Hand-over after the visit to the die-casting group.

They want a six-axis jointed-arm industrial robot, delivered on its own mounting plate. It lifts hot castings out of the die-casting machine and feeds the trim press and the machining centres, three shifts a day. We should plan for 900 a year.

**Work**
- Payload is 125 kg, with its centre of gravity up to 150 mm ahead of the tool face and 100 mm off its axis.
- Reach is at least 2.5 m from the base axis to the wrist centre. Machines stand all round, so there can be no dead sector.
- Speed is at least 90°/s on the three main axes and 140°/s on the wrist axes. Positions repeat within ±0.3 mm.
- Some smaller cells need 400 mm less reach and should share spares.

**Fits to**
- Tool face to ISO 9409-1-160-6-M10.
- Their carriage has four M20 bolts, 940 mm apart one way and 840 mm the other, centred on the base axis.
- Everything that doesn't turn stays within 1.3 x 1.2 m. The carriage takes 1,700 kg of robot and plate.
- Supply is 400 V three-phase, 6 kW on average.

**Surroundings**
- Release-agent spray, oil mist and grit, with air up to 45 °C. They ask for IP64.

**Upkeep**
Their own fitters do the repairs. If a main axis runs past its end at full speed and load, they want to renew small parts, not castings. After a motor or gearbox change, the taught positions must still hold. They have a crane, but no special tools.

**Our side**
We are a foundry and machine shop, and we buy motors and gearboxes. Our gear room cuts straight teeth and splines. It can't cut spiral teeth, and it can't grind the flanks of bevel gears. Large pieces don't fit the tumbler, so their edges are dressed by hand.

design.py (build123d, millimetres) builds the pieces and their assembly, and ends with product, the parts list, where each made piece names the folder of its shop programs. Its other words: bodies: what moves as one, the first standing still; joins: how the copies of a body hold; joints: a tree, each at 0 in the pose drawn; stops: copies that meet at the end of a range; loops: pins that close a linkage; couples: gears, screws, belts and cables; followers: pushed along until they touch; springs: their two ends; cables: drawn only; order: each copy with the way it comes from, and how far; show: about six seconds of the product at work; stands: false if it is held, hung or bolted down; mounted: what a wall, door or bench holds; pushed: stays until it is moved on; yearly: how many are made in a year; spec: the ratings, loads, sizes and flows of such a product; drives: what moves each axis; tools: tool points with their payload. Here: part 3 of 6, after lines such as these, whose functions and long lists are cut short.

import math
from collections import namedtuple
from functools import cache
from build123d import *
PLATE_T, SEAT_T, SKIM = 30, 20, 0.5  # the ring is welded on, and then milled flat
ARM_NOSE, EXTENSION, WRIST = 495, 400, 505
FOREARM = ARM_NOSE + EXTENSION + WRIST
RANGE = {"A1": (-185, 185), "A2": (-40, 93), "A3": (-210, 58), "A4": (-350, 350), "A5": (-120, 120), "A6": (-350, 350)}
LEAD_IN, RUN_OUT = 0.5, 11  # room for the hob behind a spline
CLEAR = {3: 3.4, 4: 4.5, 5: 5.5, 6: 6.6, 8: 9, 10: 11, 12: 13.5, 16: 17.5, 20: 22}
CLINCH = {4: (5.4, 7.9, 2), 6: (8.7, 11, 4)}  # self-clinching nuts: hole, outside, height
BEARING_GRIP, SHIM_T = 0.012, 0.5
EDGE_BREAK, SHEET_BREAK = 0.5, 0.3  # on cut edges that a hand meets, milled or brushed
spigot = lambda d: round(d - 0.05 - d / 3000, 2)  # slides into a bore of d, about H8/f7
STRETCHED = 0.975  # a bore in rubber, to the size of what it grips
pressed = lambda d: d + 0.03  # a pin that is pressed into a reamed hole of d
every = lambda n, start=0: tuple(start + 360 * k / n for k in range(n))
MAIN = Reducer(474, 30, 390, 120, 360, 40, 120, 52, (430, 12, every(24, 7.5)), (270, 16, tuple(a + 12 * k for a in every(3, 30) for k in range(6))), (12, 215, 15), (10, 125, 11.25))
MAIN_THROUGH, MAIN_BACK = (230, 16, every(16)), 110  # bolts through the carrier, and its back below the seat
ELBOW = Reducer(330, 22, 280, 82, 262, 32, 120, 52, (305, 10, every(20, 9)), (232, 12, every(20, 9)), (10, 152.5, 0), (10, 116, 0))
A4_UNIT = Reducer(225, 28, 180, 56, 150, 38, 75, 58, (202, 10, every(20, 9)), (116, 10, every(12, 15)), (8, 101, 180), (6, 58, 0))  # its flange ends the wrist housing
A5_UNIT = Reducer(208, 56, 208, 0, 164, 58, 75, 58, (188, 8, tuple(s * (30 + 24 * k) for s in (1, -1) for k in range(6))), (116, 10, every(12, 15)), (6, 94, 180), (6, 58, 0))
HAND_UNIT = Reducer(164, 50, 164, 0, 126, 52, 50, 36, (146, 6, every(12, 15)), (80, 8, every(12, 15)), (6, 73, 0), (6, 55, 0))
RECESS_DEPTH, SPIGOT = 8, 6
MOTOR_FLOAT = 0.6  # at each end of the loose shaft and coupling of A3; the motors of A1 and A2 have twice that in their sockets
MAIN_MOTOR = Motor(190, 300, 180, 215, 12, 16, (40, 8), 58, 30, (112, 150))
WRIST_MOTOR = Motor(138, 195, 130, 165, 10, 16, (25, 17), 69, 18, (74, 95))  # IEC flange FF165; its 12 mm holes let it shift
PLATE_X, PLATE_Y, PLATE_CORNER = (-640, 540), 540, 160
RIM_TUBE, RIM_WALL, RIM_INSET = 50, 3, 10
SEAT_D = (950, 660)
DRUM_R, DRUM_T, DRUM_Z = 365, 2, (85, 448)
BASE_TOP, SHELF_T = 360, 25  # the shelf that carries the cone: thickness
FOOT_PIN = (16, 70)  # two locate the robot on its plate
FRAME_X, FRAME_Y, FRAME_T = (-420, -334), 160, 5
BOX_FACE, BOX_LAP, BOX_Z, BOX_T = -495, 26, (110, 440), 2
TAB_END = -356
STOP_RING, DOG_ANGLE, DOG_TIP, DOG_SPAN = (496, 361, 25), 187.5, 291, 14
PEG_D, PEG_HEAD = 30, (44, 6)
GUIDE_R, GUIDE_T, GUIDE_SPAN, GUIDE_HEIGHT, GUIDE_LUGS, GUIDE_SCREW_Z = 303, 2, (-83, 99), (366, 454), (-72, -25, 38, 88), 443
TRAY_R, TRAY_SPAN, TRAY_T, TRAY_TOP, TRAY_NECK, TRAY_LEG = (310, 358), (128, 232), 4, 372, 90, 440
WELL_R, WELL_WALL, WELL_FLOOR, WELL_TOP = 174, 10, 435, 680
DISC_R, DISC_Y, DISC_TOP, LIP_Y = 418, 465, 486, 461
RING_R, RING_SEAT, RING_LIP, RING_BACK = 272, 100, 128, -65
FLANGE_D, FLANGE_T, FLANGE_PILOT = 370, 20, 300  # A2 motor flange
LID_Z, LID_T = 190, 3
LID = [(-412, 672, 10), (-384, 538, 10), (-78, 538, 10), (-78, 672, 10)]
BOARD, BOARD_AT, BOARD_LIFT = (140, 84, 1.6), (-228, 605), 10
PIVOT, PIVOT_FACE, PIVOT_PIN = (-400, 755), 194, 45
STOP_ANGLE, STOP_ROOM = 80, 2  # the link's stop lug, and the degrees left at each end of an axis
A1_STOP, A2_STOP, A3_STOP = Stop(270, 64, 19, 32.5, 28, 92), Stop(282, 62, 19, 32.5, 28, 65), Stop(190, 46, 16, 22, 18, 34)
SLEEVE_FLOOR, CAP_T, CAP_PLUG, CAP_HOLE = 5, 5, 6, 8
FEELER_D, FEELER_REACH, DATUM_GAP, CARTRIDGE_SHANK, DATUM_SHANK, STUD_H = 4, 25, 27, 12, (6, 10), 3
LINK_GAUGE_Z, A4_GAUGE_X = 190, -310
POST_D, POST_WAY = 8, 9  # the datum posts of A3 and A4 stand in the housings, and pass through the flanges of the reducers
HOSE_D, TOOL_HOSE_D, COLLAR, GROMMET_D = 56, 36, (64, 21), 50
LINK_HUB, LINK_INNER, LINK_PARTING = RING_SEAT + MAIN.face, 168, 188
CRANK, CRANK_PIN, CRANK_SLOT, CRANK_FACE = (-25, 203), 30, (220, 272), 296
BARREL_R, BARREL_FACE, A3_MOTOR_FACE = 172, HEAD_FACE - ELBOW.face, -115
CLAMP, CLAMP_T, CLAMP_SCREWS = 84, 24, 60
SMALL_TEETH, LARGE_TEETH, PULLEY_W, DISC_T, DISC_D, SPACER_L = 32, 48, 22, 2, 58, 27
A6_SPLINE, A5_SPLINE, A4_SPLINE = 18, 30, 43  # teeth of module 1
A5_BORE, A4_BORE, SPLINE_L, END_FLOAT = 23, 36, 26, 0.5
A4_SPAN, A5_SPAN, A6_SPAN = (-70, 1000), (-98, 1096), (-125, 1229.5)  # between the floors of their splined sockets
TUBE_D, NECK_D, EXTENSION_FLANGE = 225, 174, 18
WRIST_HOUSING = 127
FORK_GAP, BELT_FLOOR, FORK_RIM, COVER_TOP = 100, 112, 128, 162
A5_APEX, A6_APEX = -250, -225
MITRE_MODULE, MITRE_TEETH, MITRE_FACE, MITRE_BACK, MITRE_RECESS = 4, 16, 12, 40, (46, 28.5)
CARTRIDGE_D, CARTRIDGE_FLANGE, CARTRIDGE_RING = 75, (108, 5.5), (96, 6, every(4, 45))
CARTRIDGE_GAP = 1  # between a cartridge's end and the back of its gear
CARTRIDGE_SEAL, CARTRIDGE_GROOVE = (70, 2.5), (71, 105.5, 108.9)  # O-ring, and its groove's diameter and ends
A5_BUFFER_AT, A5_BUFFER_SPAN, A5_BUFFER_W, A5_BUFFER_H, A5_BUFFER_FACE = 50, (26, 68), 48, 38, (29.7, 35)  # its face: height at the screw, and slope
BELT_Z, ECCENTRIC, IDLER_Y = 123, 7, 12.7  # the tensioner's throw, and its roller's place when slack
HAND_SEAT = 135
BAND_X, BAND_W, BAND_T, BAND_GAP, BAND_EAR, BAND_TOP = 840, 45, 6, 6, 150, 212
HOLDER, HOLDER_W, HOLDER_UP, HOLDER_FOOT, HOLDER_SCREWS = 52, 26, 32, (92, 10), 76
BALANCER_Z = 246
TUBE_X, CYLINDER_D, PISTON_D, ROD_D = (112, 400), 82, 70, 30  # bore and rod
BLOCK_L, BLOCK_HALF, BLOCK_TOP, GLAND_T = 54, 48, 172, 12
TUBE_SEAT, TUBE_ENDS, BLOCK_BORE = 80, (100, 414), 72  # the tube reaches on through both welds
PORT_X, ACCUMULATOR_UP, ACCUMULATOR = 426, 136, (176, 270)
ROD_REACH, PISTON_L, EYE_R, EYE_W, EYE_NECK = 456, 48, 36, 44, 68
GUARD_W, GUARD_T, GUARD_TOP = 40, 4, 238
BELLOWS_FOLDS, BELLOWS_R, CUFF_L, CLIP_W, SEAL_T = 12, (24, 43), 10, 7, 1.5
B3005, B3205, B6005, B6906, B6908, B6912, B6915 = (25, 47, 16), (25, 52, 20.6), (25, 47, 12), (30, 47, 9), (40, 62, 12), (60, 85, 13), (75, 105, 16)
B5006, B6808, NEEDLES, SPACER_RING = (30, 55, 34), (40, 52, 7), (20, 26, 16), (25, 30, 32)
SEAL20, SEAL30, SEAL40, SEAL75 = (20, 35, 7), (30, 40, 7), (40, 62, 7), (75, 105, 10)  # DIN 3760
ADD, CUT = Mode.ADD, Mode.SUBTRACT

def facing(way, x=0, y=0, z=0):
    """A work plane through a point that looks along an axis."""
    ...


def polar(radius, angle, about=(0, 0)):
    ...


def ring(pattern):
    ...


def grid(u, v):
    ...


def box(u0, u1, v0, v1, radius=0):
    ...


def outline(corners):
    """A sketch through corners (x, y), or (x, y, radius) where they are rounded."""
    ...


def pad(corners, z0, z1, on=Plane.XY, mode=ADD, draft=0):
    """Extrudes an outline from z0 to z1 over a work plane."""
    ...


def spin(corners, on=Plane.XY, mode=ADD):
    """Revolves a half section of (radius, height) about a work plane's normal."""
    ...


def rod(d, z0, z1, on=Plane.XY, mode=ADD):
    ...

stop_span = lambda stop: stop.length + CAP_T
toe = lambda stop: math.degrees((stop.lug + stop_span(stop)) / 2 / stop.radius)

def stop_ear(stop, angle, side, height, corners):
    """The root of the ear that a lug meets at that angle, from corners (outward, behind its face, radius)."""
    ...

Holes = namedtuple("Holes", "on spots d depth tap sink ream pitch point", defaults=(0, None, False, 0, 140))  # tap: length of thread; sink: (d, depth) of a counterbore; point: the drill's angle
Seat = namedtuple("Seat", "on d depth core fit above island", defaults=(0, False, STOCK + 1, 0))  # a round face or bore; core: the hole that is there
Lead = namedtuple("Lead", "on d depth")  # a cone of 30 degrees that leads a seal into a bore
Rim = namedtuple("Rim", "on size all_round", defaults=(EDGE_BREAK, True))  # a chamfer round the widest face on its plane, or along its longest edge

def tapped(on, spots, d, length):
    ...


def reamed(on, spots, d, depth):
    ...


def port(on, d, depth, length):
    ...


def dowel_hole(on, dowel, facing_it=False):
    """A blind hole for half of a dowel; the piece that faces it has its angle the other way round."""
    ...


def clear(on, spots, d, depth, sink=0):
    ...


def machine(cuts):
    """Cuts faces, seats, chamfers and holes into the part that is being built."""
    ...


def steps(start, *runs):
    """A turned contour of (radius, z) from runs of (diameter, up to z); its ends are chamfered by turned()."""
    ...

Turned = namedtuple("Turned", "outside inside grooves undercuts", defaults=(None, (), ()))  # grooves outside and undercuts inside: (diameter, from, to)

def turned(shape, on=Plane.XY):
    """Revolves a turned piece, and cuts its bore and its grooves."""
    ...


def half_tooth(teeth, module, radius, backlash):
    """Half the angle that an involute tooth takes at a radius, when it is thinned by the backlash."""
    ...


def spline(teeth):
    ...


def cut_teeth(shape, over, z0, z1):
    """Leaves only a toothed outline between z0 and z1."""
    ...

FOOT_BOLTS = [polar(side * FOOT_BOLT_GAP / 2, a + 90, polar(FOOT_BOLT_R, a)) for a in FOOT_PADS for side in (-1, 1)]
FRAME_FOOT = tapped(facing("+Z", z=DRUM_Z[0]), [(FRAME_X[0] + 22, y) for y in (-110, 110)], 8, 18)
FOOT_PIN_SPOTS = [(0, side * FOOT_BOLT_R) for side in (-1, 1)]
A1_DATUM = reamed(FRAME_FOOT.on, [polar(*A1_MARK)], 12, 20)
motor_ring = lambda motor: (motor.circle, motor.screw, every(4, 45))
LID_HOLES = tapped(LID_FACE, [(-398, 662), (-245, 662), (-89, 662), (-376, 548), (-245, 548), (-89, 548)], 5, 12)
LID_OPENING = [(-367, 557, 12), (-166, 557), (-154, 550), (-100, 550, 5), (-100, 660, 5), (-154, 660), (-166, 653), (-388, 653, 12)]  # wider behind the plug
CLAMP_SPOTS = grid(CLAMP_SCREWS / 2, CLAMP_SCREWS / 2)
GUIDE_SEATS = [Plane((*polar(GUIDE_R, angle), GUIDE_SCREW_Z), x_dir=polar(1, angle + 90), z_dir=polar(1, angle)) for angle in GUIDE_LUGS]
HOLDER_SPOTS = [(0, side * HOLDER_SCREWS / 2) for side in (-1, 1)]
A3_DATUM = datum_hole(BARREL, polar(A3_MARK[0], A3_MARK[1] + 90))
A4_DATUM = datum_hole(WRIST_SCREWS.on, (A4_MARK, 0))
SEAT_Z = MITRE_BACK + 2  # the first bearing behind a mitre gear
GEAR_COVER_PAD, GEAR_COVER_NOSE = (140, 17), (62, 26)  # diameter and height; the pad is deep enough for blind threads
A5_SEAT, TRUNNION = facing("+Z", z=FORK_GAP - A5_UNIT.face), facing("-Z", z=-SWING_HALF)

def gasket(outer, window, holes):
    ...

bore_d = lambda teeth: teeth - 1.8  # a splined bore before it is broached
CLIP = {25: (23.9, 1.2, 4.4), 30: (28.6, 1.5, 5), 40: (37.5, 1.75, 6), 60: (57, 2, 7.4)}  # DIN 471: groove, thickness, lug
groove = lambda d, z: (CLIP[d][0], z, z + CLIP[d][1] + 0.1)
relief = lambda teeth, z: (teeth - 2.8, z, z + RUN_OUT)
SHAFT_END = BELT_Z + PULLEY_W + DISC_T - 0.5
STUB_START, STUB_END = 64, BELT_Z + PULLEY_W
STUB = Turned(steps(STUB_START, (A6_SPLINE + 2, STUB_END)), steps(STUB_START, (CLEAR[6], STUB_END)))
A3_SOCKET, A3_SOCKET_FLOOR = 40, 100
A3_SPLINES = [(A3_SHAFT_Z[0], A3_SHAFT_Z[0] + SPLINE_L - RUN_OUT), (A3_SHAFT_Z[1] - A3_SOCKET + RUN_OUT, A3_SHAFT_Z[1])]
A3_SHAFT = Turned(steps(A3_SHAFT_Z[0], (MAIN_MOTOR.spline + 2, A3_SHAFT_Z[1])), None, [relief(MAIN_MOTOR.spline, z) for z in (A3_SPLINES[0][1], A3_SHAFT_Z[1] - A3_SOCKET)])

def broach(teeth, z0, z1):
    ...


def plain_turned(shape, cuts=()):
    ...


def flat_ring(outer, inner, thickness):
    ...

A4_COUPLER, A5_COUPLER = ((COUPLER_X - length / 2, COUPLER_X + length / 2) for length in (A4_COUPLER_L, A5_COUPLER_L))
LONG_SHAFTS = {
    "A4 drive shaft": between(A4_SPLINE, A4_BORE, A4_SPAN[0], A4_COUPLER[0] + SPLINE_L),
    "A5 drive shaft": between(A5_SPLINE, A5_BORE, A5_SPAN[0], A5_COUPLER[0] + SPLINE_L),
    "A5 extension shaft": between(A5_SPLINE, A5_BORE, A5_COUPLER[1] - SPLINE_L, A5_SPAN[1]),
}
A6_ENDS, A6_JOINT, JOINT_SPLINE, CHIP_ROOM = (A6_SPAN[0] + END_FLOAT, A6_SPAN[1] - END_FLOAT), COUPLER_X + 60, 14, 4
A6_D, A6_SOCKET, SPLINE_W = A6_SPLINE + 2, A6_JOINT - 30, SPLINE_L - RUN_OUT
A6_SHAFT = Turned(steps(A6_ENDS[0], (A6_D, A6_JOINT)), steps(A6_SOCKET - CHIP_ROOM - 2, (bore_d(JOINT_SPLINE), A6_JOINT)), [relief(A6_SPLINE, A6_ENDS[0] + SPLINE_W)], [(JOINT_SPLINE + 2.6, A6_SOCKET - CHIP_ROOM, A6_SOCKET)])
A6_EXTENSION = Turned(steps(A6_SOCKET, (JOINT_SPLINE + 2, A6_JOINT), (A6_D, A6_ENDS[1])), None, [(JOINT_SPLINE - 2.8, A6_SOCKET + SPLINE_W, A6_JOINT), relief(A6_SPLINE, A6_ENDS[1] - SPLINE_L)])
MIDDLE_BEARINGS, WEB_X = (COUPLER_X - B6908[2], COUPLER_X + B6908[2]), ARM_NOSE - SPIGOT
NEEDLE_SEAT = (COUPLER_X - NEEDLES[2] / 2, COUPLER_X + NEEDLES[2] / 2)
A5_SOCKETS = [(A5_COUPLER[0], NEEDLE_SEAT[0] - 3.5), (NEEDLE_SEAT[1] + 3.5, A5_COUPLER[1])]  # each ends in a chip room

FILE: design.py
A5_COUPLER_SHAPE = Turned(steps(A5_COUPLER[0], (B6908[0] + BEARING_GRIP, MIDDLE_BEARINGS[1]), (46, MIDDLE_BEARINGS[1] + 3), (B6908[0], A5_COUPLER[1])),
                          steps(A5_COUPLER[0], (bore_d(A5_SPLINE), NEEDLE_SEAT[0]), (NEEDLES[1] - 0.02, NEEDLE_SEAT[1]), (bore_d(A5_SPLINE), A5_COUPLER[1])),
                          [groove(B6908[0], MIDDLE_BEARINGS[0] - CLIP[B6908[0]][1] - 0.1)], [(A5_SPLINE + 3, A5_SOCKETS[0][1], NEEDLE_SEAT[0]), (A5_SPLINE + 3, NEEDLE_SEAT[1], A5_SOCKETS[1][0])])
HUB_D, HUB_JOINT, HUB_RING, CAP_FLANGE = 92, MIDDLE_BEARINGS[0] + 3, (78, 6, every(6)), 8  # the rear bearing centres the cap
A4_HUB = Turned(steps(HUB_JOINT, (HUB_D, MIDDLE_BEARINGS[1] + 1), (68, WEB_X), (B6912[0] + BEARING_GRIP, A4_COUPLER[1])),
                steps(HUB_JOINT, (B6908[1] - BEARING_GRIP, MIDDLE_BEARINGS[1]), (56, MIDDLE_BEARINGS[1] + 4), (47, A4_COUPLER[1] - SPLINE_L), (bore_d(A4_SPLINE), A4_COUPLER[1])), [groove(B6912[0], WEB_X + 2 * B6912[2])])
A4_CAP = Turned(steps(A4_COUPLER[0], (56, HUB_JOINT - CAP_FLANGE), (HUB_D, HUB_JOINT)),
                steps(A4_COUPLER[0], (bore_d(A4_SPLINE), A4_COUPLER[0] + SPLINE_L), (47, MIDDLE_BEARINGS[0] - 3), (56, MIDDLE_BEARINGS[0]), (B6908[1], HUB_JOINT)))
HUB_THREADS, CAP_HOLES = tapped(facing("-Z", z=HUB_JOINT), ring(HUB_RING), 6, 14), clear(facing("-Z", z=HUB_JOINT - CAP_FLANGE), ring(HUB_RING), 6, CAP_FLANGE + 1)


def long_shaft_shape(name):
    teeth, bore, _, length = LONG_SHAFTS[name]
    return Turned(steps(0, (teeth + 2, length)), steps(0, (bore, length)), [relief(teeth, z) for z in (SPLINE_W, length - SPLINE_L)])


def long_shaft_splines(name):
    length = LONG_SHAFTS[name].length
    return [(0, SPLINE_W), (length - SPLINE_W, length)]


@cache
def make_long_shaft(name):
    teeth = LONG_SHAFTS[name].teeth
    with BuildPart() as shaft:
        turned(long_shaft_shape(name))
        for span in long_shaft_splines(name):
            cut_teeth(spline(teeth), teeth + 6, *span)
    return shaft.part


def make_a6_drive_shaft():
    with BuildPart() as shaft:
        turned(A6_SHAFT)
        cut_teeth(spline(A6_SPLINE), 26, A6_ENDS[0], A6_ENDS[0] + SPLINE_W)
        broach(JOINT_SPLINE, A6_SOCKET, A6_JOINT)
    return shaft.part


def make_a6_extension_shaft():
    with BuildPart() as shaft:
        turned(A6_EXTENSION)
        cut_teeth(spline(JOINT_SPLINE), 26, A6_SOCKET, A6_SOCKET + SPLINE_W)
        cut_teeth(spline(A6_SPLINE), 26, A6_ENDS[1] - SPLINE_W, A6_ENDS[1])
    return shaft.part


def make_a5_coupler():
    with BuildPart() as coupler:
        turned(A5_COUPLER_SHAPE)
        for span in A5_SOCKETS:
            broach(A5_SPLINE, *span)
    return coupler.part


def make_a4_coupler_hub():
    with BuildPart() as hub:
        turned(A4_HUB)
        broach(A4_SPLINE, A4_COUPLER[1] - SPLINE_L, A4_COUPLER[1])
        machine([HUB_THREADS])
    return hub.part


def make_a4_coupler_cap():
    with BuildPart() as cap:
        turned(A4_CAP)
        broach(A4_SPLINE, A4_COUPLER[0], A4_COUPLER[0] + SPLINE_L)
        machine([CAP_HOLES])
    return cap.part


def make_a3_drive_shaft():
    with BuildPart() as shaft:
        turned(A3_SHAFT)
        for span in A3_SPLINES:
            cut_teeth(spline(MAIN_MOTOR.spline), 40, *span)
    return shaft.part


def make_a5_stub_shaft():
    with BuildPart() as shaft:
        turned(STUB)
        cut_teeth(spline(A6_SPLINE), 26, STUB_START, STUB_END)
    return shaft.part


# A mitre gear has its apex at the origin. Its teeth are those of a spur gear laid on the back cone; a shim behind it sets the mesh.
# After hardening each pair is lapped together, marked and kept as a pair. The teeth are straight, where a gear cutter would give spiral ones
MITRE_R, MITRE_BACKLASH = MITRE_MODULE * MITRE_TEETH / 2, 0.1  # off each gear: 0.05 modules in the pair
CONE = MITRE_R * math.sqrt(2)
on_cone = lambda height: (MITRE_R + height / math.sqrt(2), MITRE_R - height / math.sqrt(2))
MITRE_TIP = on_cone(MITRE_MODULE)
MITRE_FRONT = MITRE_TIP[1] * (1 - MITRE_FACE / CONE)
MITRE_HEAD = [(MITRE_TIP[0] * (1 - MITRE_FACE / CONE), MITRE_FRONT), MITRE_TIP, (MITRE_TIP[0], MITRE_TIP[1] + 1), (MITRE_R - 6, MITRE_BACK - 1), (MITRE_R - 6, MITRE_BACK)]
# A mitre shaft's end screw clamps both inner rings and the hardened ring between them against the gear's shoulder. The shim that sets its mesh
# lies under the cartridge's flange. The gears of A5 and A6 are shimmed to their gauged mounting distance before they are pressed in.
SHIM_Z, OUTER_BEARING_Z = SEAT_Z - SHIM_T, SEAT_Z + B6005[2] + SPACER_RING[2]
STACK_Z, END_PLAY = OUTER_BEARING_Z + B3205[2], 0.05
SHOULDER_Z = STACK_Z - 0.6  # the seat ends inside the outer bearing, clear of the pulley's spacer
A5_MITRE_CLIP = SEAT_Z + 2 * B6908[2] + SHIM_T  # a second shim under the circlip makes up what the first one leaves of 1 mm
SHIMS = {30: 42, 40: 50}  # DIN 988: bore and outside
MITRE_SHAFT = Turned(MITRE_HEAD + steps(MITRE_BACK, (31, SEAT_Z), (B6005[0] + BEARING_GRIP, SHOULDER_Z), (A6_SPLINE + 2, SHAFT_END)), None, [relief(A6_SPLINE, BELT_Z - DISC_T - RUN_OUT)])
MITRE_SHAFT_END = tapped(facing("+Z", z=SHAFT_END), [(0, 0)], 6, 14)
A5_MITRE_END, A6_MITRE_END = A5_APEX + FOREARM - A5_SPAN[1] + SPLINE_L, SEAT_Z + 2 * B6906[2]
A5_SPLINE_Z = MITRE_RECESS[1] + SEAL20[2]  # behind the seal on the shaft of A6
A5_MITRE = Turned(MITRE_HEAD + steps(MITRE_BACK, (46, SHIM_Z), (B6908[0] + BEARING_GRIP, A5_MITRE_END)), steps(MITRE_FRONT, (SEAL20[1], A5_SPLINE_Z), (bore_d(A5_SPLINE), A5_MITRE_END)), [groove(B6908[0], A5_MITRE_CLIP)])
A6_MITRE = Turned(MITRE_HEAD + steps(MITRE_BACK, (35, SHIM_Z), (B6906[0] + BEARING_GRIP, A6_MITRE_END)), steps(MITRE_FRONT, (bore_d(A6_SPLINE), A6_MITRE_END)))
CARTRIDGE_END, CARTRIDGE_TOP = MITRE_BACK + CARTRIDGE_GAP, BELT_FLOOR + SHIM_T + CARTRIDGE_FLANGE[1]
CARTRIDGE = Turned(steps(CARTRIDGE_END, (CARTRIDGE_D - 0.02, BELT_FLOOR + SHIM_T), (CARTRIDGE_FLANGE[0], CARTRIDGE_TOP)),
                   steps(CARTRIDGE_END, (B6005[1] - BEARING_GRIP, SEAT_Z + B6005[2]), (SEAL30[1], OUTER_BEARING_Z - END_PLAY), (B3205[1] - BEARING_GRIP, STACK_Z + 1), (54, CARTRIDGE_TOP)), [CARTRIDGE_GROOVE])
CARTRIDGE_SHIM = (CARTRIDGE_FLANGE[0], CARTRIDGE_D + 1)
CARTRIDGE_HOLES = clear(facing("+Z", z=CARTRIDGE_TOP), ring(CARTRIDGE_RING), 6, CARTRIDGE_FLANGE[1] + 1)


def mitre_flank():
    """One side of a tooth space from root to tip, as (x, y) on the plane 1 above the apex."""
    teeth, points = MITRE_TEETH * math.sqrt(2), []
    for height, share in ((-1.25, 0.25), (-1.15, 0.7), (-0.95, 1), (-0.6, 1), (-0.3, 1), (0.1, 1), (0.55, 1), (1.2, 1)):
        r, z = on_cone(height * MITRE_MODULE)
        space = math.pi / teeth - half_tooth(teeth, MITRE_MODULE, CONE + height * MITRE_MODULE, MITRE_BACKLASH)
        points.append(polar(r / z, math.degrees(space * math.sqrt(2)) * share))
    return points

def mitre_gear(shape):
    flank = mitre_flank()
    space = [(x, -y) for x, y in flank[::-1]] + flank
    with BuildPart() as gear:
        turned(shape)
        rod(MITRE_RECESS[0], 0, MITRE_RECESS[1], mode=CUT)
        cutter = Solid.make_loft([Wire.make_polygon([(x * z, y * z, z) for x, y in space]) for z in (MITRE_FRONT - 2, MITRE_BACK - 1.5)], ruled=True)
        add([Rot(0, 0, angle) * cutter for angle in every(MITRE_TEETH, 180 / MITRE_TEETH)], mode=CUT)
    return gear.part


@cache
def make_mitre_shaft():
    with BuildPart() as shaft:
        add(mitre_gear(MITRE_SHAFT))
        cut_teeth(spline(A6_SPLINE), 24, BELT_Z - DISC_T, SHAFT_END)
        machine([MITRE_SHAFT_END])
    return shaft.part


def make_a5_mitre_gear():
    with BuildPart() as gear:
        add(mitre_gear(A5_MITRE))
        broach(A5_SPLINE, A5_SPLINE_Z, A5_MITRE_END)
    return gear.part


def make_a6_mitre_gear():
    with BuildPart() as gear:
        add(mitre_gear(A6_MITRE))
        broach(A6_SPLINE, MITRE_FRONT, A6_MITRE_END)
    return gear.part


@cache
def make_bearing_cartridge():
    return plain_turned(CARTRIDGE, [CARTRIDGE_HOLES])


@cache
def make_cartridge_shim():
    """It is cut from strip of 0.3 to 0.7 in steps of 0.05, and chosen to set the mesh."""
    with BuildPart() as shim_ring:
        add(flat_ring(*CARTRIDGE_SHIM, SHIM_T))
        machine([CARTRIDGE_HOLES._replace(on=facing("+Z", z=SHIM_T))])
    return shim_ring.part


# ================================================================ counterbalancer
BLOCK_FRONT = TUBE_X[1] + BLOCK_L
BUSH45, BUSH30 = (45, 50, 40), (30, 34, 25)
O_RING, O_GROOVE = (65, 4), (65.6, 5.4)
PISTON_SEAL, GUIDE_RING, WIPER = (60, 7), (67, 9.7), (40, 5)  # diameter and length of their seats, but the piston seal's is 1 longer
BONDED_SEALS = {12: (18, 12.7, SEAL_T), 16: (24, 16.7, SEAL_T), 22: (30, 22.7, 2)}  # outside, bore, thickness
BREATHER, GAUGE_PORT, BLEED_PORT, FILL_PORT = (facing("+Z", x, y, BLOCK_HALF) for x, y in ((74, 0), (PORT_X, 0), (PORT_X, 92), (PORT_X, ACCUMULATOR_UP)))
GUARD_FEET = [tapped(facing("+Y", 76, BLOCK_HALF), [(0, -11), (0, 11)], 6, 14), tapped(facing("+X", BLOCK_FRONT, 150), [(0, -11), (0, 11)], 6, 14)]
GLAND_RING = (84, 6, every(8, 22.5))
REAR_HEAD = [(-BLOCK_HALF, -BLOCK_HALF, BLOCK_HALF - 0.5), (TUBE_X[0], -BLOCK_HALF), (TUBE_X[0], BLOCK_HALF), (-BLOCK_HALF, BLOCK_HALF, BLOCK_HALF - 0.5)]
REAR_HEAD_CUTS = [
    Seat(facing("+Z", z=BLOCK_HALF), BUSH45[1], 2 * BLOCK_HALF + 1, fit=True, above=0.5),
    port(BREATHER, 12, BLOCK_HALF + 4, 16),
    Seat(facing("+X", TUBE_X[0]), TUBE_SEAT, TUBE_X[0] - TUBE_ENDS[0], fit=True, above=0.5),
    Holes(facing("+X", TUBE_ENDS[0]), [(0, 0)], 8, 26),
    GUARD_FEET[0],
]
FRONT_BLOCK = box(-BLOCK_HALF, BLOCK_TOP, -BLOCK_HALF, BLOCK_HALF, 8)
BLOCK_PLUG, ACCUMULATOR_PORT = facing("+Y", PORT_X, BLOCK_TOP), facing("-X", TUBE_X[1], ACCUMULATOR_UP)
FRONT_BLOCK_CUTS = [
    Seat(facing("+X", BLOCK_FRONT), BLOCK_BORE, BLOCK_L + 1, fit=True, above=0.5),  # wider than the piston's seal, which passes the oil ways untouched
    Lead(facing("+X", BLOCK_FRONT), BLOCK_BORE, 2.5),
    tapped(facing("+X", BLOCK_FRONT), ring(GLAND_RING), 6, 11),
    GUARD_FEET[1],
    Seat(facing("-X", TUBE_X[1]), TUBE_SEAT, TUBE_ENDS[1] - TUBE_X[1], core=BLOCK_BORE, fit=True, above=0.5),
    port(ACCUMULATOR_PORT, 22, PORT_X - TUBE_X[1], 18),
    port(BLOCK_PLUG, 16, BLOCK_TOP - BLOCK_BORE / 2 + 3, 16),
    port(GAUGE_PORT, 12, 16, 16),
    *[port(on, 12, BLOCK_HALF, 16) for on in (BLEED_PORT, FILL_PORT)],
]
CYLINDER_TUBE = Turned(steps(TUBE_ENDS[0], (spigot(TUBE_SEAT), TUBE_X[0]), (CYLINDER_D, TUBE_X[1]), (spigot(TUBE_SEAT), TUBE_ENDS[1])), [*steps(TUBE_ENDS[0], (PISTON_D, TUBE_ENDS[1] - 4.5)), *steps(TUBE_ENDS[1] - 0.8, (BLOCK_BORE, TUBE_ENDS[1]))])
GLAND_SPIGOT, GLAND_NOSE, GLAND_NOSE_D = 18, 24, 52
WIPER_Z = GLAND_NOSE - WIPER[1]
GLAND = Turned(steps(-GLAND_SPIGOT, (spigot(BLOCK_BORE), 0), (2 * BLOCK_HALF, GLAND_T), (GLAND_NOSE_D, GLAND_NOSE)),
               steps(-GLAND_SPIGOT, (40, 8 - GLAND_SPIGOT), (ROD_D + 0.4, WIPER_Z - BUSH30[2]), (BUSH30[1], WIPER_Z), (WIPER[0], GLAND_NOSE)), [(O_GROOVE[0], -12, O_GROOVE[1] - 12)])
GLAND_HOLES = clear(facing("+Z", z=GLAND_T), ring(GLAND_RING), 6, GLAND_T + 1)
ROD_THREAD, ROD_STUD, EYE_STUD = 24, 29, 24  # M24 x 2
GUIDE_Z, PISTON_SEAL_Z = (4, PISTON_L - 4 - GUIDE_RING[1]), 20
PISTON = Turned(steps(0, (PISTON_D - 1, PISTON_L)), None, [*((GUIDE_RING[0], z, z + GUIDE_RING[1]) for z in GUIDE_Z), (PISTON_SEAL[0], PISTON_SEAL_Z, PISTON_SEAL_Z + PISTON_SEAL[1] + 1)])
PISTON_THREAD = tapped(facing("+Z", z=PISTON_L), [(0, 0)], ROD_THREAD, ROD_STUD + 4)  # blind, so that no oil passes the seal
PISTON_ROD = Turned(steps(-ROD_REACH - ROD_STUD, (ROD_THREAD, -ROD_REACH), (ROD_D, -EYE_NECK), (ROD_THREAD, EYE_STUD - EYE_NECK)), None,
                    [(ROD_THREAD - 3, -ROD_REACH - 5, -ROD_REACH), (ROD_THREAD - 3, -EYE_NECK, 5 - EYE_NECK)])
ROD_EYE = [(-EYE_NECK, -EYE_W / 2), (-EYE_R - 6, -EYE_W / 2, 12), (-EYE_R / 2, -EYE_R, 30), (EYE_R, -EYE_R, EYE_R - 0.5), (EYE_R, EYE_R, EYE_R - 0.5), (-EYE_R / 2, EYE_R, 30), (-EYE_R - 6, EYE_W / 2, 12), (-EYE_NECK, EYE_W / 2)]
ROD_EYE_CUTS = [Seat(facing("+Z", z=EYE_W / 2), B5006[1] - 0.02, EYE_W + 1, fit=True, above=0.5), tapped(facing("-X", -EYE_NECK), [(0, 0)], ROD_THREAD, EYE_STUD + 4)]
EYE_SPACER_L = (CRANK_SLOT[1] - CRANK_SLOT[0] - B5006[2]) / 2 - 0.5
EYE_SPACER = Turned(steps(0, (37, 1), (B5006[1] - 1, EYE_SPACER_L)), steps(0, (CRANK_PIN + 0.2, EYE_SPACER_L)))  # also keeps grit off the bearing's seal
PIVOT_END = BALANCER_Z + BLOCK_HALF + 0.3
PIVOT_SHAFT = Turned(steps(PIVOT_FACE - 86, (PIVOT_PIN + 0.05, PIVOT_FACE), (58, BALANCER_Z - BLOCK_HALF - 0.3), (PIVOT_PIN - 0.04, PIVOT_END)))
PIVOT_THREAD = tapped(facing("+Z", z=PIVOT_END), [(0, 0)], 10, 20)
PIVOT_CAP = Turned(steps(0, (72, 14)), steps(0, (CLEAR[10], 4), (18, 14)))
CRANK_CLIP = LINK_INNER + 4 - CLIP[CRANK_PIN][1] - 0.1
CRANK_SHAFT = Turned(steps(CRANK_CLIP - 3, (CRANK_PIN - 0.02, CRANK_FACE), (38, CRANK_FACE + 4)), None, [groove(CRANK_PIN, CRANK_CLIP)])
GUARD_RISE = 100


def make_cylinder_head():
    with BuildPart() as head:
        pad(REAR_HEAD, -BLOCK_HALF, BLOCK_HALF)
        machine(REAR_HEAD_CUTS)
    return head.part


def make_cylinder_block():
    with BuildPart() as block:
        pad(FRONT_BLOCK, TUBE_X[1], BLOCK_FRONT, facing("+X"))
        machine(FRONT_BLOCK_CUTS)
    return block.part


def make_cylinder_tube():
    return plain_turned(CYLINDER_TUBE)


def make_gland():
    return plain_turned(GLAND, [GLAND_HOLES])


def make_piston():
    return plain_turned(PISTON, [PISTON_THREAD])


def make_piston_rod():
    return plain_turned(PISTON_ROD)


def make_rod_eye():
    with BuildPart() as eye:
        pad(ROD_EYE, -EYE_W / 2, EYE_W / 2)
        machine(ROD_EYE_CUTS)
    return eye.part


@cache
def make_eye_spacer():
    return plain_turned(EYE_SPACER)


def make_pivot_pin():
    return plain_turned(PIVOT_SHAFT, [PIVOT_THREAD])


def make_pivot_cap():
    return plain_turned(PIVOT_CAP)


def make_crank_pin():
    return plain_turned(CRANK_SHAFT)


# ================================================================ sheet metal; a bent strip is given by its middle line
def strip(line, thickness, radius):
    """The section of a strip bent along a line, with that inner radius at each bend that has none of its own."""
    points, left, right = [Vector(*p[:2]) for p in line], [], []
    ways = [(b - a).normalized() for a, b in zip(points, points[1:])]
    for corner, p, a, b in zip(line, points, [ways[0], *ways], [*ways, ways[-1]]):
        out = Vector(-(a + b).Y, (a + b).X) * (thickness / 2 / (1 + a.dot(b)))
        turn, inner = a.cross(b).Z, corner[2] if len(corner) > 2 else radius
        radii = (0, 0) if abs(turn) < 1e-9 else (inner, inner + thickness)[:: 1 if turn > 0 else -1]
        left.append(((p + out).X, (p + out).Y, radii[0]))
        right.append(((p - out).X, (p - out).Y, radii[1]))
    return left + right[::-1]


def hoop(outer, thickness, gap):
    """A rolled band about Z, open towards +X, where its ends turn outward with a gap between them."""
    reach = math.sqrt((outer + thickness) ** 2 - (gap / 2 + 2 * thickness) ** 2)
    with BuildSketch() as band:
        Circle(outer)
        Circle(outer - thickness, mode=CUT)
        add(outline([(0, 0), (2 * reach, -gap - 4 * thickness), (2 * reach, gap + 4 * thickness)]), mode=CUT)
        for side in (-1, 1):
            centre = (reach, side * (gap / 2 + 2 * thickness))
            add(Face(Wire.make_circle(2 * thickness, Plane(centre)), [Wire.make_circle(thickness, Plane(centre))]) & outline([centre, (0, 0), (reach, 0)]))
    return band.sketch, reach


GUARD_LINE = [(60, BLOCK_HALF + GUARD_T / 2), (GUARD_RISE, BLOCK_HALF + GUARD_T / 2), (GUARD_RISE, GUARD_TOP, 48), (378, GUARD_TOP), (BLOCK_FRONT + GUARD_T / 2, 194), (BLOCK_FRONT + GUARD_T / 2, 138)]
GUARD_BEND = 8
GUARD_HOLES = [clear(foot.on.offset(GUARD_T), foot.spots, 6, GUARD_T + 1) for foot in GUARD_FEET]
GUARD_EDGES = [Rim(facing(way).offset(GUARD_W / 2)) for way in ("+Z", "-Z")]


def make_accumulator_guard():
    with BuildPart() as guard:
        pad(strip(GUARD_LINE, GUARD_T, GUARD_BEND), -GUARD_W / 2, GUARD_W / 2)
        machine([*GUARD_EDGES, *GUARD_HOLES])
    return guard.part


TAB_X, TAB_Z = TAB_END + 11, (150, 400)
DRUM_HOLES = [clear(facing(way, TAB_X, side * (FRAME_Y + DRUM_T)), [(0, -side * z) for z in TAB_Z], 5, DRUM_T + 1) for way, side in (("+Y", 1), ("-Y", -1))]


def make_drum_cover():
    band, reach = hoop(DRUM_R, DRUM_T, 2 * FRAME_Y)
    with BuildPart() as drum:
        extrude(Plane.XY.offset(DRUM_Z[0]) * Rot(0, 0, 180) * band, amount=DRUM_Z[1] - DRUM_Z[0], dir=(0, 0, 1))
        for side in (-1, 1):
            pad(box(TAB_END, -reach, side * FRAME_Y, side * (FRAME_Y + DRUM_T)), *DRUM_Z)
        chamfer(edges().filter_by(Axis.Z).group_by(Axis.X)[0], SHEET_BREAK)
        machine(DRUM_HOLES)
    return drum.part


FRAME_SILL, FRAME_WINDOW = (FRAME_X[0] + 40, FRAME_Y - 10), box(-110, 110, 150, 400, 20)
BOX_X = FRAME_X[0] + BOX_LAP - 10
FRAME_THREADS = [Holes(facing(way, 0, side * FRAME_Y), [(x, -side * z) for x in (TAB_X, BOX_X) for z in TAB_Z], 5, FRAME_T + 1, FRAME_T + 1) for way, side in (("+Y", 1), ("-Y", -1))]
FRAME_HOLES = clear(FRAME_FOOT.on.offset(FRAME_T), FRAME_FOOT.spots, 8, FRAME_T + 1)
FRAME_TRAY_HOLES = clear(facing("-X", FRAME_X[0], z=TRAY_LEG - 14), [(y, 0) for y in (-70, 0, 70)], 5, FRAME_T + 1)
TRAY_THREADS = Holes(FRAME_TRAY_HOLES.on.offset(-FRAME_T), FRAME_TRAY_HOLES.spots, 5, TRAY_T + 1, TRAY_T + 1)
TRAY_BACK = FRAME_X[0] + FRAME_T
GUIDE_HOLES = [clear(on.offset(GUIDE_T), [(0, 0)], 5, GUIDE_T + 1)._replace(d=CLEAR[6]) for on in GUIDE_SEATS]  # wide, for the cast lugs


def make_connector_frame():
    x, y, z = FRAME_X[0] + FRAME_T / 2, FRAME_Y - FRAME_T / 2, DRUM_Z[0]
    with BuildPart() as frame:
        pad(strip([(FRAME_X[1], -y), (x, -y), (x, y), (FRAME_X[1], y)], FRAME_T, FRAME_T), z + 2 * FRAME_T + 2, DRUM_Z[1])
        pad(strip([(x, z + 20), (x, z + FRAME_T / 2), (FRAME_SILL[0], z + FRAME_T / 2)], FRAME_T, FRAME_T), -FRAME_SILL[1], FRAME_SILL[1], facing("-Y"))
        pad(FRAME_WINDOW, FRAME_X[0] - 1, FRAME_X[0] + FRAME_T + 1, facing("+X"), CUT)
        machine([Rim(facing("+Z", z=DRUM_Z[1]), SHEET_BREAK), *FRAME_THREADS, FRAME_HOLES, FRAME_TRAY_HOLES])
    return frame.part


def make_chain_guide():
    with BuildPart() as guide:
        revolve(Rot(0, 0, GUIDE_SPAN[0]) * (Plane.XZ * outline(box(GUIDE_R, GUIDE_R + GUIDE_T, *GUIDE_HEIGHT))), Axis.Z, GUIDE_SPAN[1] - GUIDE_SPAN[0])
        machine(GUIDE_HOLES)
    return guide.part


def tray_face(back):
    """The tray seen from above, with its neck as far back as x = back."""
    with BuildSketch() as face:
        Circle(TRAY_R[1])
        add(outline([(0, 0), *(polar(2 * TRAY_R[1], angle) for angle in TRAY_SPAN)]), mode=Mode.INTERSECT)
        add(outline(box(back, -TRAY_R[0], -TRAY_NECK, TRAY_NECK)))
        Circle(TRAY_R[0], mode=CUT)
        fillet([v for v in face.vertices() if v.X > back + 1], 12)
    return face.face()


def make_chain_tray():
    x, z = TRAY_BACK + TRAY_T / 2, TRAY_TOP - TRAY_T / 2
    with BuildPart() as tray:
        extrude(Plane.XY.offset(TRAY_TOP) * tray_face(x + 20), amount=TRAY_T, dir=(0, 0, -1))
        pad(strip([(x, TRAY_LEG), (x, z), (x + 20, z)], TRAY_T, TRAY_T), -TRAY_NECK, TRAY_NECK, facing("-Y"))
        machine([TRAY_THREADS])
    return tray.part


BOX_FRONT = facing("-X", BOX_FACE)  # across is +Y, and up is -Z
PLUG_WINDOW, PLUG_SPOTS, REGULATOR_SPOTS, SOCKET_D = (76, 30), grid(49, 18), [(-30, 0), (30, 0)], 25
POWER_WINDOW, POWER_SPOTS = (120, 79), grid(74, 35)  # for a connector housing of size 48 B
BOX_PLUG, BOX_SOCKET, EARTH_STUD = (40, -240), (-90, -240), (90, -380)
REGULATOR = facing("+Y", BOX_FACE + 40, FRAME_Y + BOX_T, 380)
BOX_HOLES = [clear(facing(way, BOX_X, side * (FRAME_Y + BOX_T)), [(0, -side * z) for z in TAB_Z], 5, BOX_T + 1) for way, side in (("+Y", 1), ("-Y", -1))]
BOX_NUTS = {6: Holes(BOX_FRONT, [(BOX_PLUG[0] + u, BOX_PLUG[1] + v) for u, v in POWER_SPOTS], CLINCH[6][0], BOX_T + 1), 4: Holes(REGULATOR, REGULATOR_SPOTS, CLINCH[4][0], BOX_T + 1)}
BOX_DRILLED = [*BOX_NUTS.values(), Holes(BOX_FRONT, [EARTH_STUD], CLEAR[5], BOX_T + 1), Holes(REGULATOR, [(0, 0)], 10, BOX_T + 1)]  # the last passes the purge line


def make_connector_box():
    x, y, (low, high) = BOX_FACE + BOX_T / 2, FRAME_Y + BOX_T / 2, BOX_Z
    with BuildPart() as tray:
        pad(strip([(FRAME_X[0] + BOX_LAP, -y), (x, -y), (x, y), (FRAME_X[0] + BOX_LAP, y)], BOX_T, BOX_T), low + 2 * BOX_T + 1, high - 2 * BOX_T - 1)
        machine([Rim(facing("+Z", z=high - 2 * BOX_T - 1), SHEET_BREAK)])
        low, high = low + BOX_T / 2, high - BOX_T / 2
        with BuildPart():
            half = FRAME_Y - BOX_T - 1
            pad(strip([(FRAME_X[0] - 0.5, low), (x, low), (x, high), (FRAME_X[0] - 0.5, high)], BOX_T, BOX_T), -half, half, facing("-Y"))
            machine([Rim(facing(way).offset(half), SHEET_BREAK) for way in ("+Y", "-Y")])
        pad(plug_window(*BOX_PLUG, *POWER_WINDOW), -BOX_T - 1, 1, BOX_FRONT, CUT)
        machine([*BOX_HOLES, *BOX_DRILLED, Holes(BOX_FRONT, [BOX_SOCKET], SOCKET_D + 0.4, BOX_T + 1)])
    return tray.part


def plug_window(u, v, w, h):
    return box(u - w / 2, u + w / 2, v - h / 2, v + h / 2, 3)


LID_OUT, LID_PLUG, LID_SOCKET = facing("+Z", z=LID_T), (-125, 605), (-338, 592)
BOARD_SPOTS = grid(BOARD[0] / 2 - 6, BOARD[1] / 2 - 6)
STANDOFF_D, STANDOFF_SPOTS = 4.2, [(BOARD_AT[0] + u, BOARD_AT[1] + v) for u, v in BOARD_SPOTS]
LID_SCREWS = clear(LID_OUT, LID_HOLES.spots, 5, LID_T + 1)
LID_NUTS = Holes(LID_OUT, [(LID_PLUG[0] + v, LID_PLUG[1] + u) for u, v in PLUG_SPOTS], CLINCH[4][0], LID_T + 1)
LID_GASKET = (LID, LID_OPENING, LID_SCREWS)


def make_resolver_box_lid():
    with BuildPart() as lid:
        pad(LID, 0, LID_T)
        pad(plug_window(*LID_PLUG, *PLUG_WINDOW[::-1]), 0, LID_T, mode=CUT)
        machine([Rim(LID_OUT, SHEET_BREAK), LID_SCREWS, LID_NUTS, Holes(LID_OUT, [LID_SOCKET], SOCKET_D + 0.4, LID_T + 1), Holes(LID_OUT, STANDOFF_SPOTS, STANDOFF_D, LID_T + 1)])
    return lid.part


def make_lid_gasket():
    return gasket(*LID_GASKET)


def make_resolver_board():
    with BuildPart() as board:
        with BuildSketch():
            Rectangle(*BOARD[:2])
            with Locations(BOARD_SPOTS):
                Circle(1.6, mode=CUT)
        extrude(amount=BOARD[2])
    return board.part


SHELF, BAND_R = HOLDER_FOOT[0] + 6, TUBE_D / 2 - 0.02
BAND_EAR_Y = BAND_GAP / 2 + BAND_T
BAND_CLAMP = clear(facing("-Y", BAND_EAR - 14, -BAND_EAR_Y), [(0, -12), (0, 12)], 6, 2 * BAND_EAR_Y + 1)
BAND_SHELF = facing("+X", BAND_TOP, HOLDER_FOOT[0] / 2 - SHELF)
BAND_THREADS = Holes(BAND_SHELF, [(v, u) for u, v in HOLDER_SPOTS], 6, BAND_T + 1, BAND_T + 1)
BAND_EDGES = [Rim(facing(way).offset(BAND_W / 2)) for way in ("+Z", "-Z")]


def make_hose_band():
    band, reach = hoop(BAND_R + BAND_T, BAND_T, BAND_GAP)
    y, x = (BAND_GAP + BAND_T) / 2, BAND_TOP - BAND_T / 2
    with BuildPart() as strap:
        extrude(band, amount=BAND_W / 2, both=True)
        pad(box(reach, BAND_EAR, -BAND_EAR_Y, -BAND_GAP / 2), -BAND_W / 2, BAND_W / 2)
        pad(strip([(reach, y), (x, y), (x, -SHELF)], BAND_T, BAND_T), -BAND_W / 2, BAND_W / 2)
        machine([*BAND_EDGES, BAND_CLAMP, BAND_THREADS])
    return strap.part


# ================================================================ carriage plate
PLATE = [(PLATE_X[0], -PLATE_Y, PLATE_CORNER + 30), (PLATE_X[1], -PLATE_Y, 10), (PLATE_X[1], PLATE_Y, 10), (PLATE_X[0], PLATE_Y, PLATE_CORNER + 30)]
ANCHORS, ANCHOR_D = [(x, y) for x in (-470, 470) for y in (-420, 420)], 22  # to the carriage
FOOT_BED = Seat(facing("+Z", z=SEAT_T - SKIM), SEAT_D[0] + 6, 0, above=1.5, island=SEAT_D[1] + 48)
SEAT_HOLES = clear(facing("+Z", z=SEAT_T), ring((SEAT_D[1] + 22, 6, every(8))), 6, SEAT_T + 1)  # hold it on the machine
PLATE_THREADS = Holes(facing("+Z", z=PLATE_T), FOOT_BOLTS, 20, PLATE_T + 1, PLATE_T + 1)
PLATE_PINS = reamed(PLATE_THREADS.on, FOOT_PIN_SPOTS, FOOT_PIN[0], PLATE_T + 1)
PLATE_DRAINS = clear(PLATE_THREADS.on, ring((SEAT_D[1] - 40, 6, every(4, 45))), 6, PLATE_T + 1)  # inside the seat ring; they also hold it on the machine
PLATE_EDGE, SEAT_EDGE = Rim(PLATE_THREADS.on, 1.5), Rim(FOOT_BED.on)  # the plate's chamfer is wider than a plasma cut strays
RIM_Y, RIM_X = PLATE_Y - RIM_INSET - RIM_TUBE / 2, PLATE_X[0] + RIM_INSET + RIM_TUBE / 2
RIM_LINE = [(PLATE_X[1] - RIM_INSET, -RIM_Y), (RIM_X, -RIM_Y), (RIM_X, RIM_Y), (PLATE_X[1] - RIM_INSET, RIM_Y)]


def make_carriage_plate():
    with BuildPart() as plate:
        pad(PLATE, 0, PLATE_T)
        machine([PLATE_EDGE, PLATE_DRAINS, PLATE_THREADS, PLATE_PINS, Holes(PLATE_THREADS.on, ANCHORS, ANCHOR_D, PLATE_T + 1)])
    return plate.part


def make_plate_rim():
    with BuildPart() as rim:
        with BuildLine():
            FilletPolyline(*RIM_LINE, radius=PLATE_CORNER)
        with BuildSketch(facing("+X", *RIM_LINE[0])):
            RectangleRounded(RIM_TUBE, RIM_TUBE, 2 * RIM_WALL)
            RectangleRounded(RIM_TUBE - 2 * RIM_WALL, RIM_TUBE - 2 * RIM_WALL, RIM_WALL, mode=CUT)
        sweep()
    return rim.part


def make_seat_ring():
    with BuildPart() as seat:
        with BuildSketch():
            Circle(SEAT_D[0] / 2)
            Circle(SEAT_D[1] / 2, mode=CUT)
            with Locations(FOOT_BOLTS):
                Circle(CLEAR[20] / 2, mode=CUT)
            with Locations(FOOT_PIN_SPOTS):
                Circle(CLEAR[FOOT_PIN[0]] / 2, mode=CUT)
        extrude(amount=SEAT_T)
        machine([FOOT_BED, SEAT_EDGE, SEAT_HOLES])
    return seat.part


# ================================================================ hose fittings, stops and zeroing cartridges
CLAMP_OUTLINE = box(-CLAMP / 2, CLAMP / 2, -CLAMP / 2, CLAMP / 2, 12)
CLAMP_HOLES = clear(facing("+Z", z=CLAMP_T), CLAMP_SPOTS, 6, CLAMP_T + 1, sink=7)
CLAMP_CUTS = [Seat(CLAMP_HOLES.on, HOSE_D + 2, CLAMP_T + 1, above=0.5), CLAMP_HOLES, Seat(facing("-Z"), *COLLAR, core=HOSE_D, above=0.5)]
HOLDER_OUTLINE = [(-HOLDER_FOOT[0] / 2, 0), (HOLDER_FOOT[0] / 2, 0), (HOLDER_FOOT[0] / 2, HOLDER_FOOT[1], 2), (HOLDER / 2, HOLDER_FOOT[1], 6.5), (HOLDER / 2, HOLDER_UP + HOLDER / 2, HOLDER / 2 - 0.5),
                  (-HOLDER / 2, HOLDER_UP + HOLDER / 2, HOLDER / 2 - 0.5), (-HOLDER / 2, HOLDER_FOOT[1], 6.5), (-HOLDER_FOOT[0] / 2, HOLDER_FOOT[1], 2)]
HOLDER_HOLES = clear(facing("+Y", y=HOLDER_FOOT[1]), [(v, u) for u, v in HOLDER_SPOTS], 6, HOLDER_FOOT[1] + 1)
HOLDER_CUTS = [Seat(facing("+Z", 0, HOLDER_UP, HOLDER_W / 2), TOOL_HOSE_D + 2, HOLDER_W + 1, above=0.5), HOLDER_HOLES]
BUFFER_FLOOR, BUFFER_BORES = 6, (10, 16)
BUFFER_SLEEVE = Turned(steps(0, (BUFFER_BORES[0], BUFFER_FLOOR), (BUFFER_BORES[1] - 1, BUFFER_FLOOR + 2)), steps(0, (CLEAR[6], BUFFER_FLOOR + 2)))
# A1 travels more than one turn. The column's nose takes the dog along, until the ring's windows meet three pegs on the reducer's screws.
DOG_LEAD = toe(A1_STOP) + math.degrees(math.atan(stop_span(A1_STOP) / 2 / A1_STOP.radius)) + DOG_SPAN / 2  # between dog and nose when they meet
PEG_R, RING_TRAVEL = MAIN.case_ring[0] / 2, RANGE["A1"][1] + STOP_ROOM - 180 + DOG_LEAD
RING_PINS = [angle % 360 for angle in every(3, DOG_ANGLE + 60)]
PEG_TOP = STOP_RING[2] + 0.9 + PEG_HEAD[1]  # its head holds the ring down
STOP_PEG = Turned(steps(-12.5, (spigot(20), 0), (PEG_D, PEG_TOP - PEG_HEAD[1]), (PEG_HEAD[0], PEG_TOP)), steps(-12.5, (CLEAR[12], 17), (20, PEG_TOP)))
CRUSH_SLEEVES = {f"{axis} crush sleeve": Turned(steps(0, (stop.outside, stop.length)), steps(SLEEVE_FLOOR, (stop.bore, stop.length))) for axis, stop in (("A1", A1_STOP), ("A2", A2_STOP), ("A3", A3_STOP))}
SLEEVE_HOLE = clear(facing("-Z"), [(0, 0)], 6, SLEEVE_FLOOR + 1)
# The spring keeps the feeler clear of its datum. To zero the axis, a dial gauge is set on the cartridge and presses the feeler down.
FEELER_TRAVEL, FEELER_SEATED, SPRING_BORE = 4.4, 3.2, 6.2  # to the step in its cartridge; into the datum of A6
FEELER_TOP, FEELER_SPRING, E_CLIP = 16, (0.4, 5.8, 11, 16), (3.2, 7, 0.6)  # wire, outside, fitted and free length; DIN 6799: groove, outside, thickness
GAUGE_CARTRIDGE = Turned(steps(-12, (pressed(CARTRIDGE_SHANK), 0), (16, 6), (14, FEELER_TOP)), steps(-12, (FEELER_D, 0), (SPRING_BORE, FEELER_SPRING[2] - FEELER_TRAVEL), (7.5, FEELER_TOP)))
FEELER_CLIPS = (-12 - E_CLIP[2], FEELER_SPRING[2])
FEELER = Turned([(0.5, -FEELER_REACH), *steps(2.5 - FEELER_REACH, (FEELER_D - 0.04, FEELER_TOP))], None, [(E_CLIP[0], z, z + E_CLIP[2] + 0.05) for z in FEELER_CLIPS])
DATUM_CONE = 5
datum = lambda d, height, shank=DATUM_SHANK: Turned(steps(-shank[1], (pressed(shank[0]), 0), (d, height)))
DATUMS = {
    "A1 datum post": datum(20, DISC_TOP - DATUM_GAP - DRUM_Z[0], (A1_DATUM.d, A1_DATUM.depth - 2)),
    "A2 datum post": datum(12, LINK_GAUGE_Z - DATUM_GAP - RING_LIP),
    "A3 datum post": datum(POST_D, LINK_GAUGE_Z - DATUM_GAP - BARREL_FACE),
    "A4 datum post": datum(POST_D, A4_GAUGE_X - DATUM_GAP + WRIST - WRIST_HOUSING),
    "Datum stud": datum(12, STUD_H),
}


def stop_ring_face():
    with BuildSketch() as face:
        Circle(STOP_RING[0] / 2)
        left, right = (stop_ear(A1_STOP, DOG_ANGLE - side * DOG_LEAD, side, 0, ((-40, 0.4, 0), (40, 0.4, 0))) for side in (-1, 1))
        add(outline(left + right[::-1]))
        Circle(DOG_TIP, mode=Mode.INTERSECT)
        fillet([v for v in face.vertices() if math.dist((v.X, v.Y), polar(A1_STOP.radius, DOG_ANGLE)) < 60], 3)
        Circle(STOP_RING[1] / 2, mode=CUT)
        for angle in RING_PINS:
            SlotArc(Edge.make_circle(PEG_R, start_angle=angle - RING_TRAVEL, end_angle=angle + RING_TRAVEL), PEG_D + 1, mode=CUT)
    return face.face()


def make_stop_ring():
    with BuildPart() as dog:
        extrude(stop_ring_face(), amount=STOP_RING[2], dir=(0, 0, 1))
    return dog.part


@cache
def make_stop_peg():
    return plain_turned(STOP_PEG)


@cache
def make_hose_clamp():
    with BuildPart() as clamp:
        pad(CLAMP_OUTLINE, 0, CLAMP_T)
        machine(CLAMP_CUTS)
    return clamp.part


@cache
def make_hose_holder():
    with BuildPart() as holder:
        pad(HOLDER_OUTLINE, -HOLDER_W / 2, HOLDER_W / 2)
        machine(HOLDER_CUTS)
    return holder.part


@cache
def make_buffer_sleeve():
    return plain_turned(BUFFER_SLEEVE)


@cache
def make_crush_sleeve(name):
    return plain_turned(CRUSH_SLEEVES[name], [SLEEVE_HOLE])


def rubber_cap(stop):
    """Its plug grips in the sleeve, and the key for the sleeve's screw passes through it."""
    r, plug, hole = stop.outside / 2, stop.bore / 2 / STRETCHED, CAP_HOLE / 2
    with BuildPart() as cap:
        spin([(hole, -CAP_PLUG), (plug - 0.8, -CAP_PLUG), (plug - 0.1, 1.5 - CAP_PLUG), (plug, 0), (r, 0), (r - 0.3, CAP_T, 2), (hole + 0.4, CAP_T)])
    return cap.part


@cache
def make_stop_buffer():
    return rubber_cap(A1_STOP)


@cache
def make_small_stop_buffer():
    return rubber_cap(A3_STOP)


@cache
def make_a5_stop_buffer():
    """Its screw stands at the origin, and X points away from the gear cover's nose, which backs it."""
    (inner, outer), (high, slope) = (u - A5_BUFFER_AT for u in A5_BUFFER_SPAN), A5_BUFFER_FACE
    with BuildPart() as buffer:
        pad(box(inner, outer, -A5_BUFFER_W / 2, A5_BUFFER_W / 2, 8), 0, A5_BUFFER_H, draft=1)
        pad(box(-60, 60, -60, 60), 0, 40, Plane((0, 0, high)).rotated((0, slope, 0)), CUT)
        spin([(0, 0), (GEAR_COVER_NOSE[0] / 2, 0), (GEAR_COVER_NOSE[0] / 2 + 0.7, A5_BUFFER_H), (0, A5_BUFFER_H)], facing("+Z", -A5_BUFFER_AT), CUT)
        r, room = STRETCHED * BUFFER_BORES[0] / 2, BUFFER_BORES[1] / 2
        spin([(0, 0), (r, 0), (r, BUFFER_FLOOR), (room, BUFFER_FLOOR), (room + 0.8, A5_BUFFER_H), (0, A5_BUFFER_H)], mode=CUT)
    return buffer.part


@cache
def make_zeroing_cartridge():
    return plain_turned(GAUGE_CARTRIDGE)


@cache
def make_zeroing_feeler():
    return plain_turned(FEELER)


@cache
def make_feeler_spring():
    wire, outside, fitted, _ = FEELER_SPRING
    return flat_ring(outside, outside - 2 * wire, fitted)


@cache
def make_datum(name):
    top = DATUMS[name].outside[-1][1]
    with BuildPart() as stud:
        turned(DATUMS[name])
        spin([(0, top), (DATUM_CONE / 2, top), (0, top - DATUM_CONE / 2)], mode=CUT)
    return stud.part


# ================================================================ bought units
def case_holes(unit):
    """The screws of A4 go on through the wrist housing, and their heads stand on the flange."""
    d = unit.case_ring[1]
    return clear(facing("+Z", z=unit.flange), ring(unit.case_ring), d, unit.flange + 1, sink=(d + 1) * (unit != A4_UNIT))


def carrier_holes(unit):
    return tapped(facing("+Z", z=unit.face), ring(unit.carrier_ring), unit.carrier_ring[1], 2 * unit.carrier_ring[1] + 1)

THROUGH_HOLES = clear(facing("-Z", z=-MAIN_BACK), ring(MAIN_THROUGH), 16, MAIN_BACK + MAIN.face + 1)
post_way = lambda unit, datum_at: Holes(facing("+Z", z=unit.flange), datum_at.spots, POST_WAY, unit.flange + 1)
JACKING_HOLES = Holes(facing("+Z", z=MAIN.flange), ring((MAIN.case_ring[0], 12, every(4, 15))), 12, 7)  # the mouths of its jacking threads
CASE_EXTRAS = {MAIN: [JACKING_HOLES], ELBOW: [post_way(ELBOW, A3_DATUM)], A4_UNIT: [post_way(A4_UNIT, A4_DATUM)]}


def pin_ring(unit, play):
    """The face between case and carrier: two main bearings, with the ring of pins between them."""
    r, back, span = unit.carrier / 2 + play, -unit.depth, unit.depth + unit.face
    return [(r, back + 0.12 * span + play), (0.93 * r, back + 0.24 * span + play), (0.93 * r, back + 0.42 * span - play), (r, back + 0.54 * span - play)]


def input_collar(unit, play):
    """The bearing that keeps the input gear in the carrier."""
    middle = (unit.face - unit.depth) / 2
    return box(unit.bore / 2 - 1, unit.bore / 2 + 3 + play, middle - 8 - play, middle + 8 + play)


@cache
def make_reducer_case(unit):
    r, body, rim = unit.carrier / 2 + 0.05, spigot(unit.body) / 2, spigot(unit.od) / 2
    seat = [(body, 0), (rim, 0)] if unit.depth else []
    with BuildPart() as case:
        spin([(r, -unit.depth), (body - 1, -unit.depth), (body, 1 - unit.depth), *seat, (rim, unit.flange - 1), (rim - 1, unit.flange), (r, unit.flange), *pin_ring(unit, 0.05)[::-1]])
        machine([case_holes(unit), dowel_hole(facing("-Z"), unit.case_dowel, True), *CASE_EXTRAS.get(unit, [])])
    return case.part


@cache
def make_reducer_carrier(unit):
    r, back = unit.carrier / 2, -MAIN_BACK if unit == MAIN else 1 - unit.depth
    with BuildPart() as carrier:
        spin([(unit.bore / 2, back), (r, back), *pin_ring(unit, 0), (r, unit.face), (unit.recess / 2 + LEAD_IN, unit.face), (unit.recess / 2, unit.face - LEAD_IN), (unit.recess / 2, unit.face - RECESS_DEPTH), (unit.bore / 2, unit.face - RECESS_DEPTH)])
        spin(input_collar(unit, 0.05), mode=CUT)
        machine([carrier_holes(unit), dowel_hole(facing("+Z", z=unit.face), unit.carrier_dowel), *([THROUGH_HOLES] if unit == MAIN else [])])
    return carrier.part


# mouth and far end of each input gear over its reducer's seat, teeth and depth of its splined socket, and its bore
INPUTS = {
    "A1": (MAIN, WELL_FLOOR - BASE_TOP - MAIN_MOTOR.collar[1] - 2 * MOTOR_FLOAT, -80, MAIN_MOTOR.spline, 50, 0),
    "A2": (MAIN, RING_BACK - FLANGE_T - RING_SEAT + MAIN_MOTOR.collar[1] + 2 * MOTOR_FLOAT, -20, MAIN_MOTOR.spline, 50, 0),
    "A3": (ELBOW, A3_SOCKET_FLOOR - A3_SOCKET - BARREL_FACE, -8, MAIN_MOTOR.spline, A3_SOCKET, 0),
    "A4": (A4_UNIT, A4_SPAN[1] - SPLINE_L - ARM_NOSE - EXTENSION - WRIST_HOUSING, 22, A4_SPLINE, SPLINE_L, 38),
    "A5": (A5_UNIT, A5_UNIT.face - RECESS_DEPTH, -2, A6_SPLINE, FORK_GAP - RECESS_DEPTH - STUB_START, 0),
    "A6": (HAND_UNIT, BELT_Z - HAND_SEAT, 40, A6_SPLINE, SPLINE_L, 0),
}
A5_INPUT_THREAD = Holes(facing("+Z", z=STUB_START - A5_SEAT.origin.Z), [(0, 0)], 6, 23, 23)


def make_reducer_input(axis):
    unit, mouth, end, teeth, socket, through = INPUTS[axis]
    with BuildPart() as gear:
        spin(box(through / 2, unit.bore / 2 - 0.05, *sorted((mouth, end))))
        spin(input_collar(unit, 0))
        broach(teeth, mouth, mouth + math.copysign(socket, end - mouth))
        machine([A5_INPUT_THREAD] if axis == "A5" else [])
    return gear.part


def motor_holes(motor):
    return Holes(facing("-Z", z=-motor.flange), ring(motor_ring(motor)), CLEAR[motor.screw] + (motor == WRIST_MOTOR), motor.flange + 1)
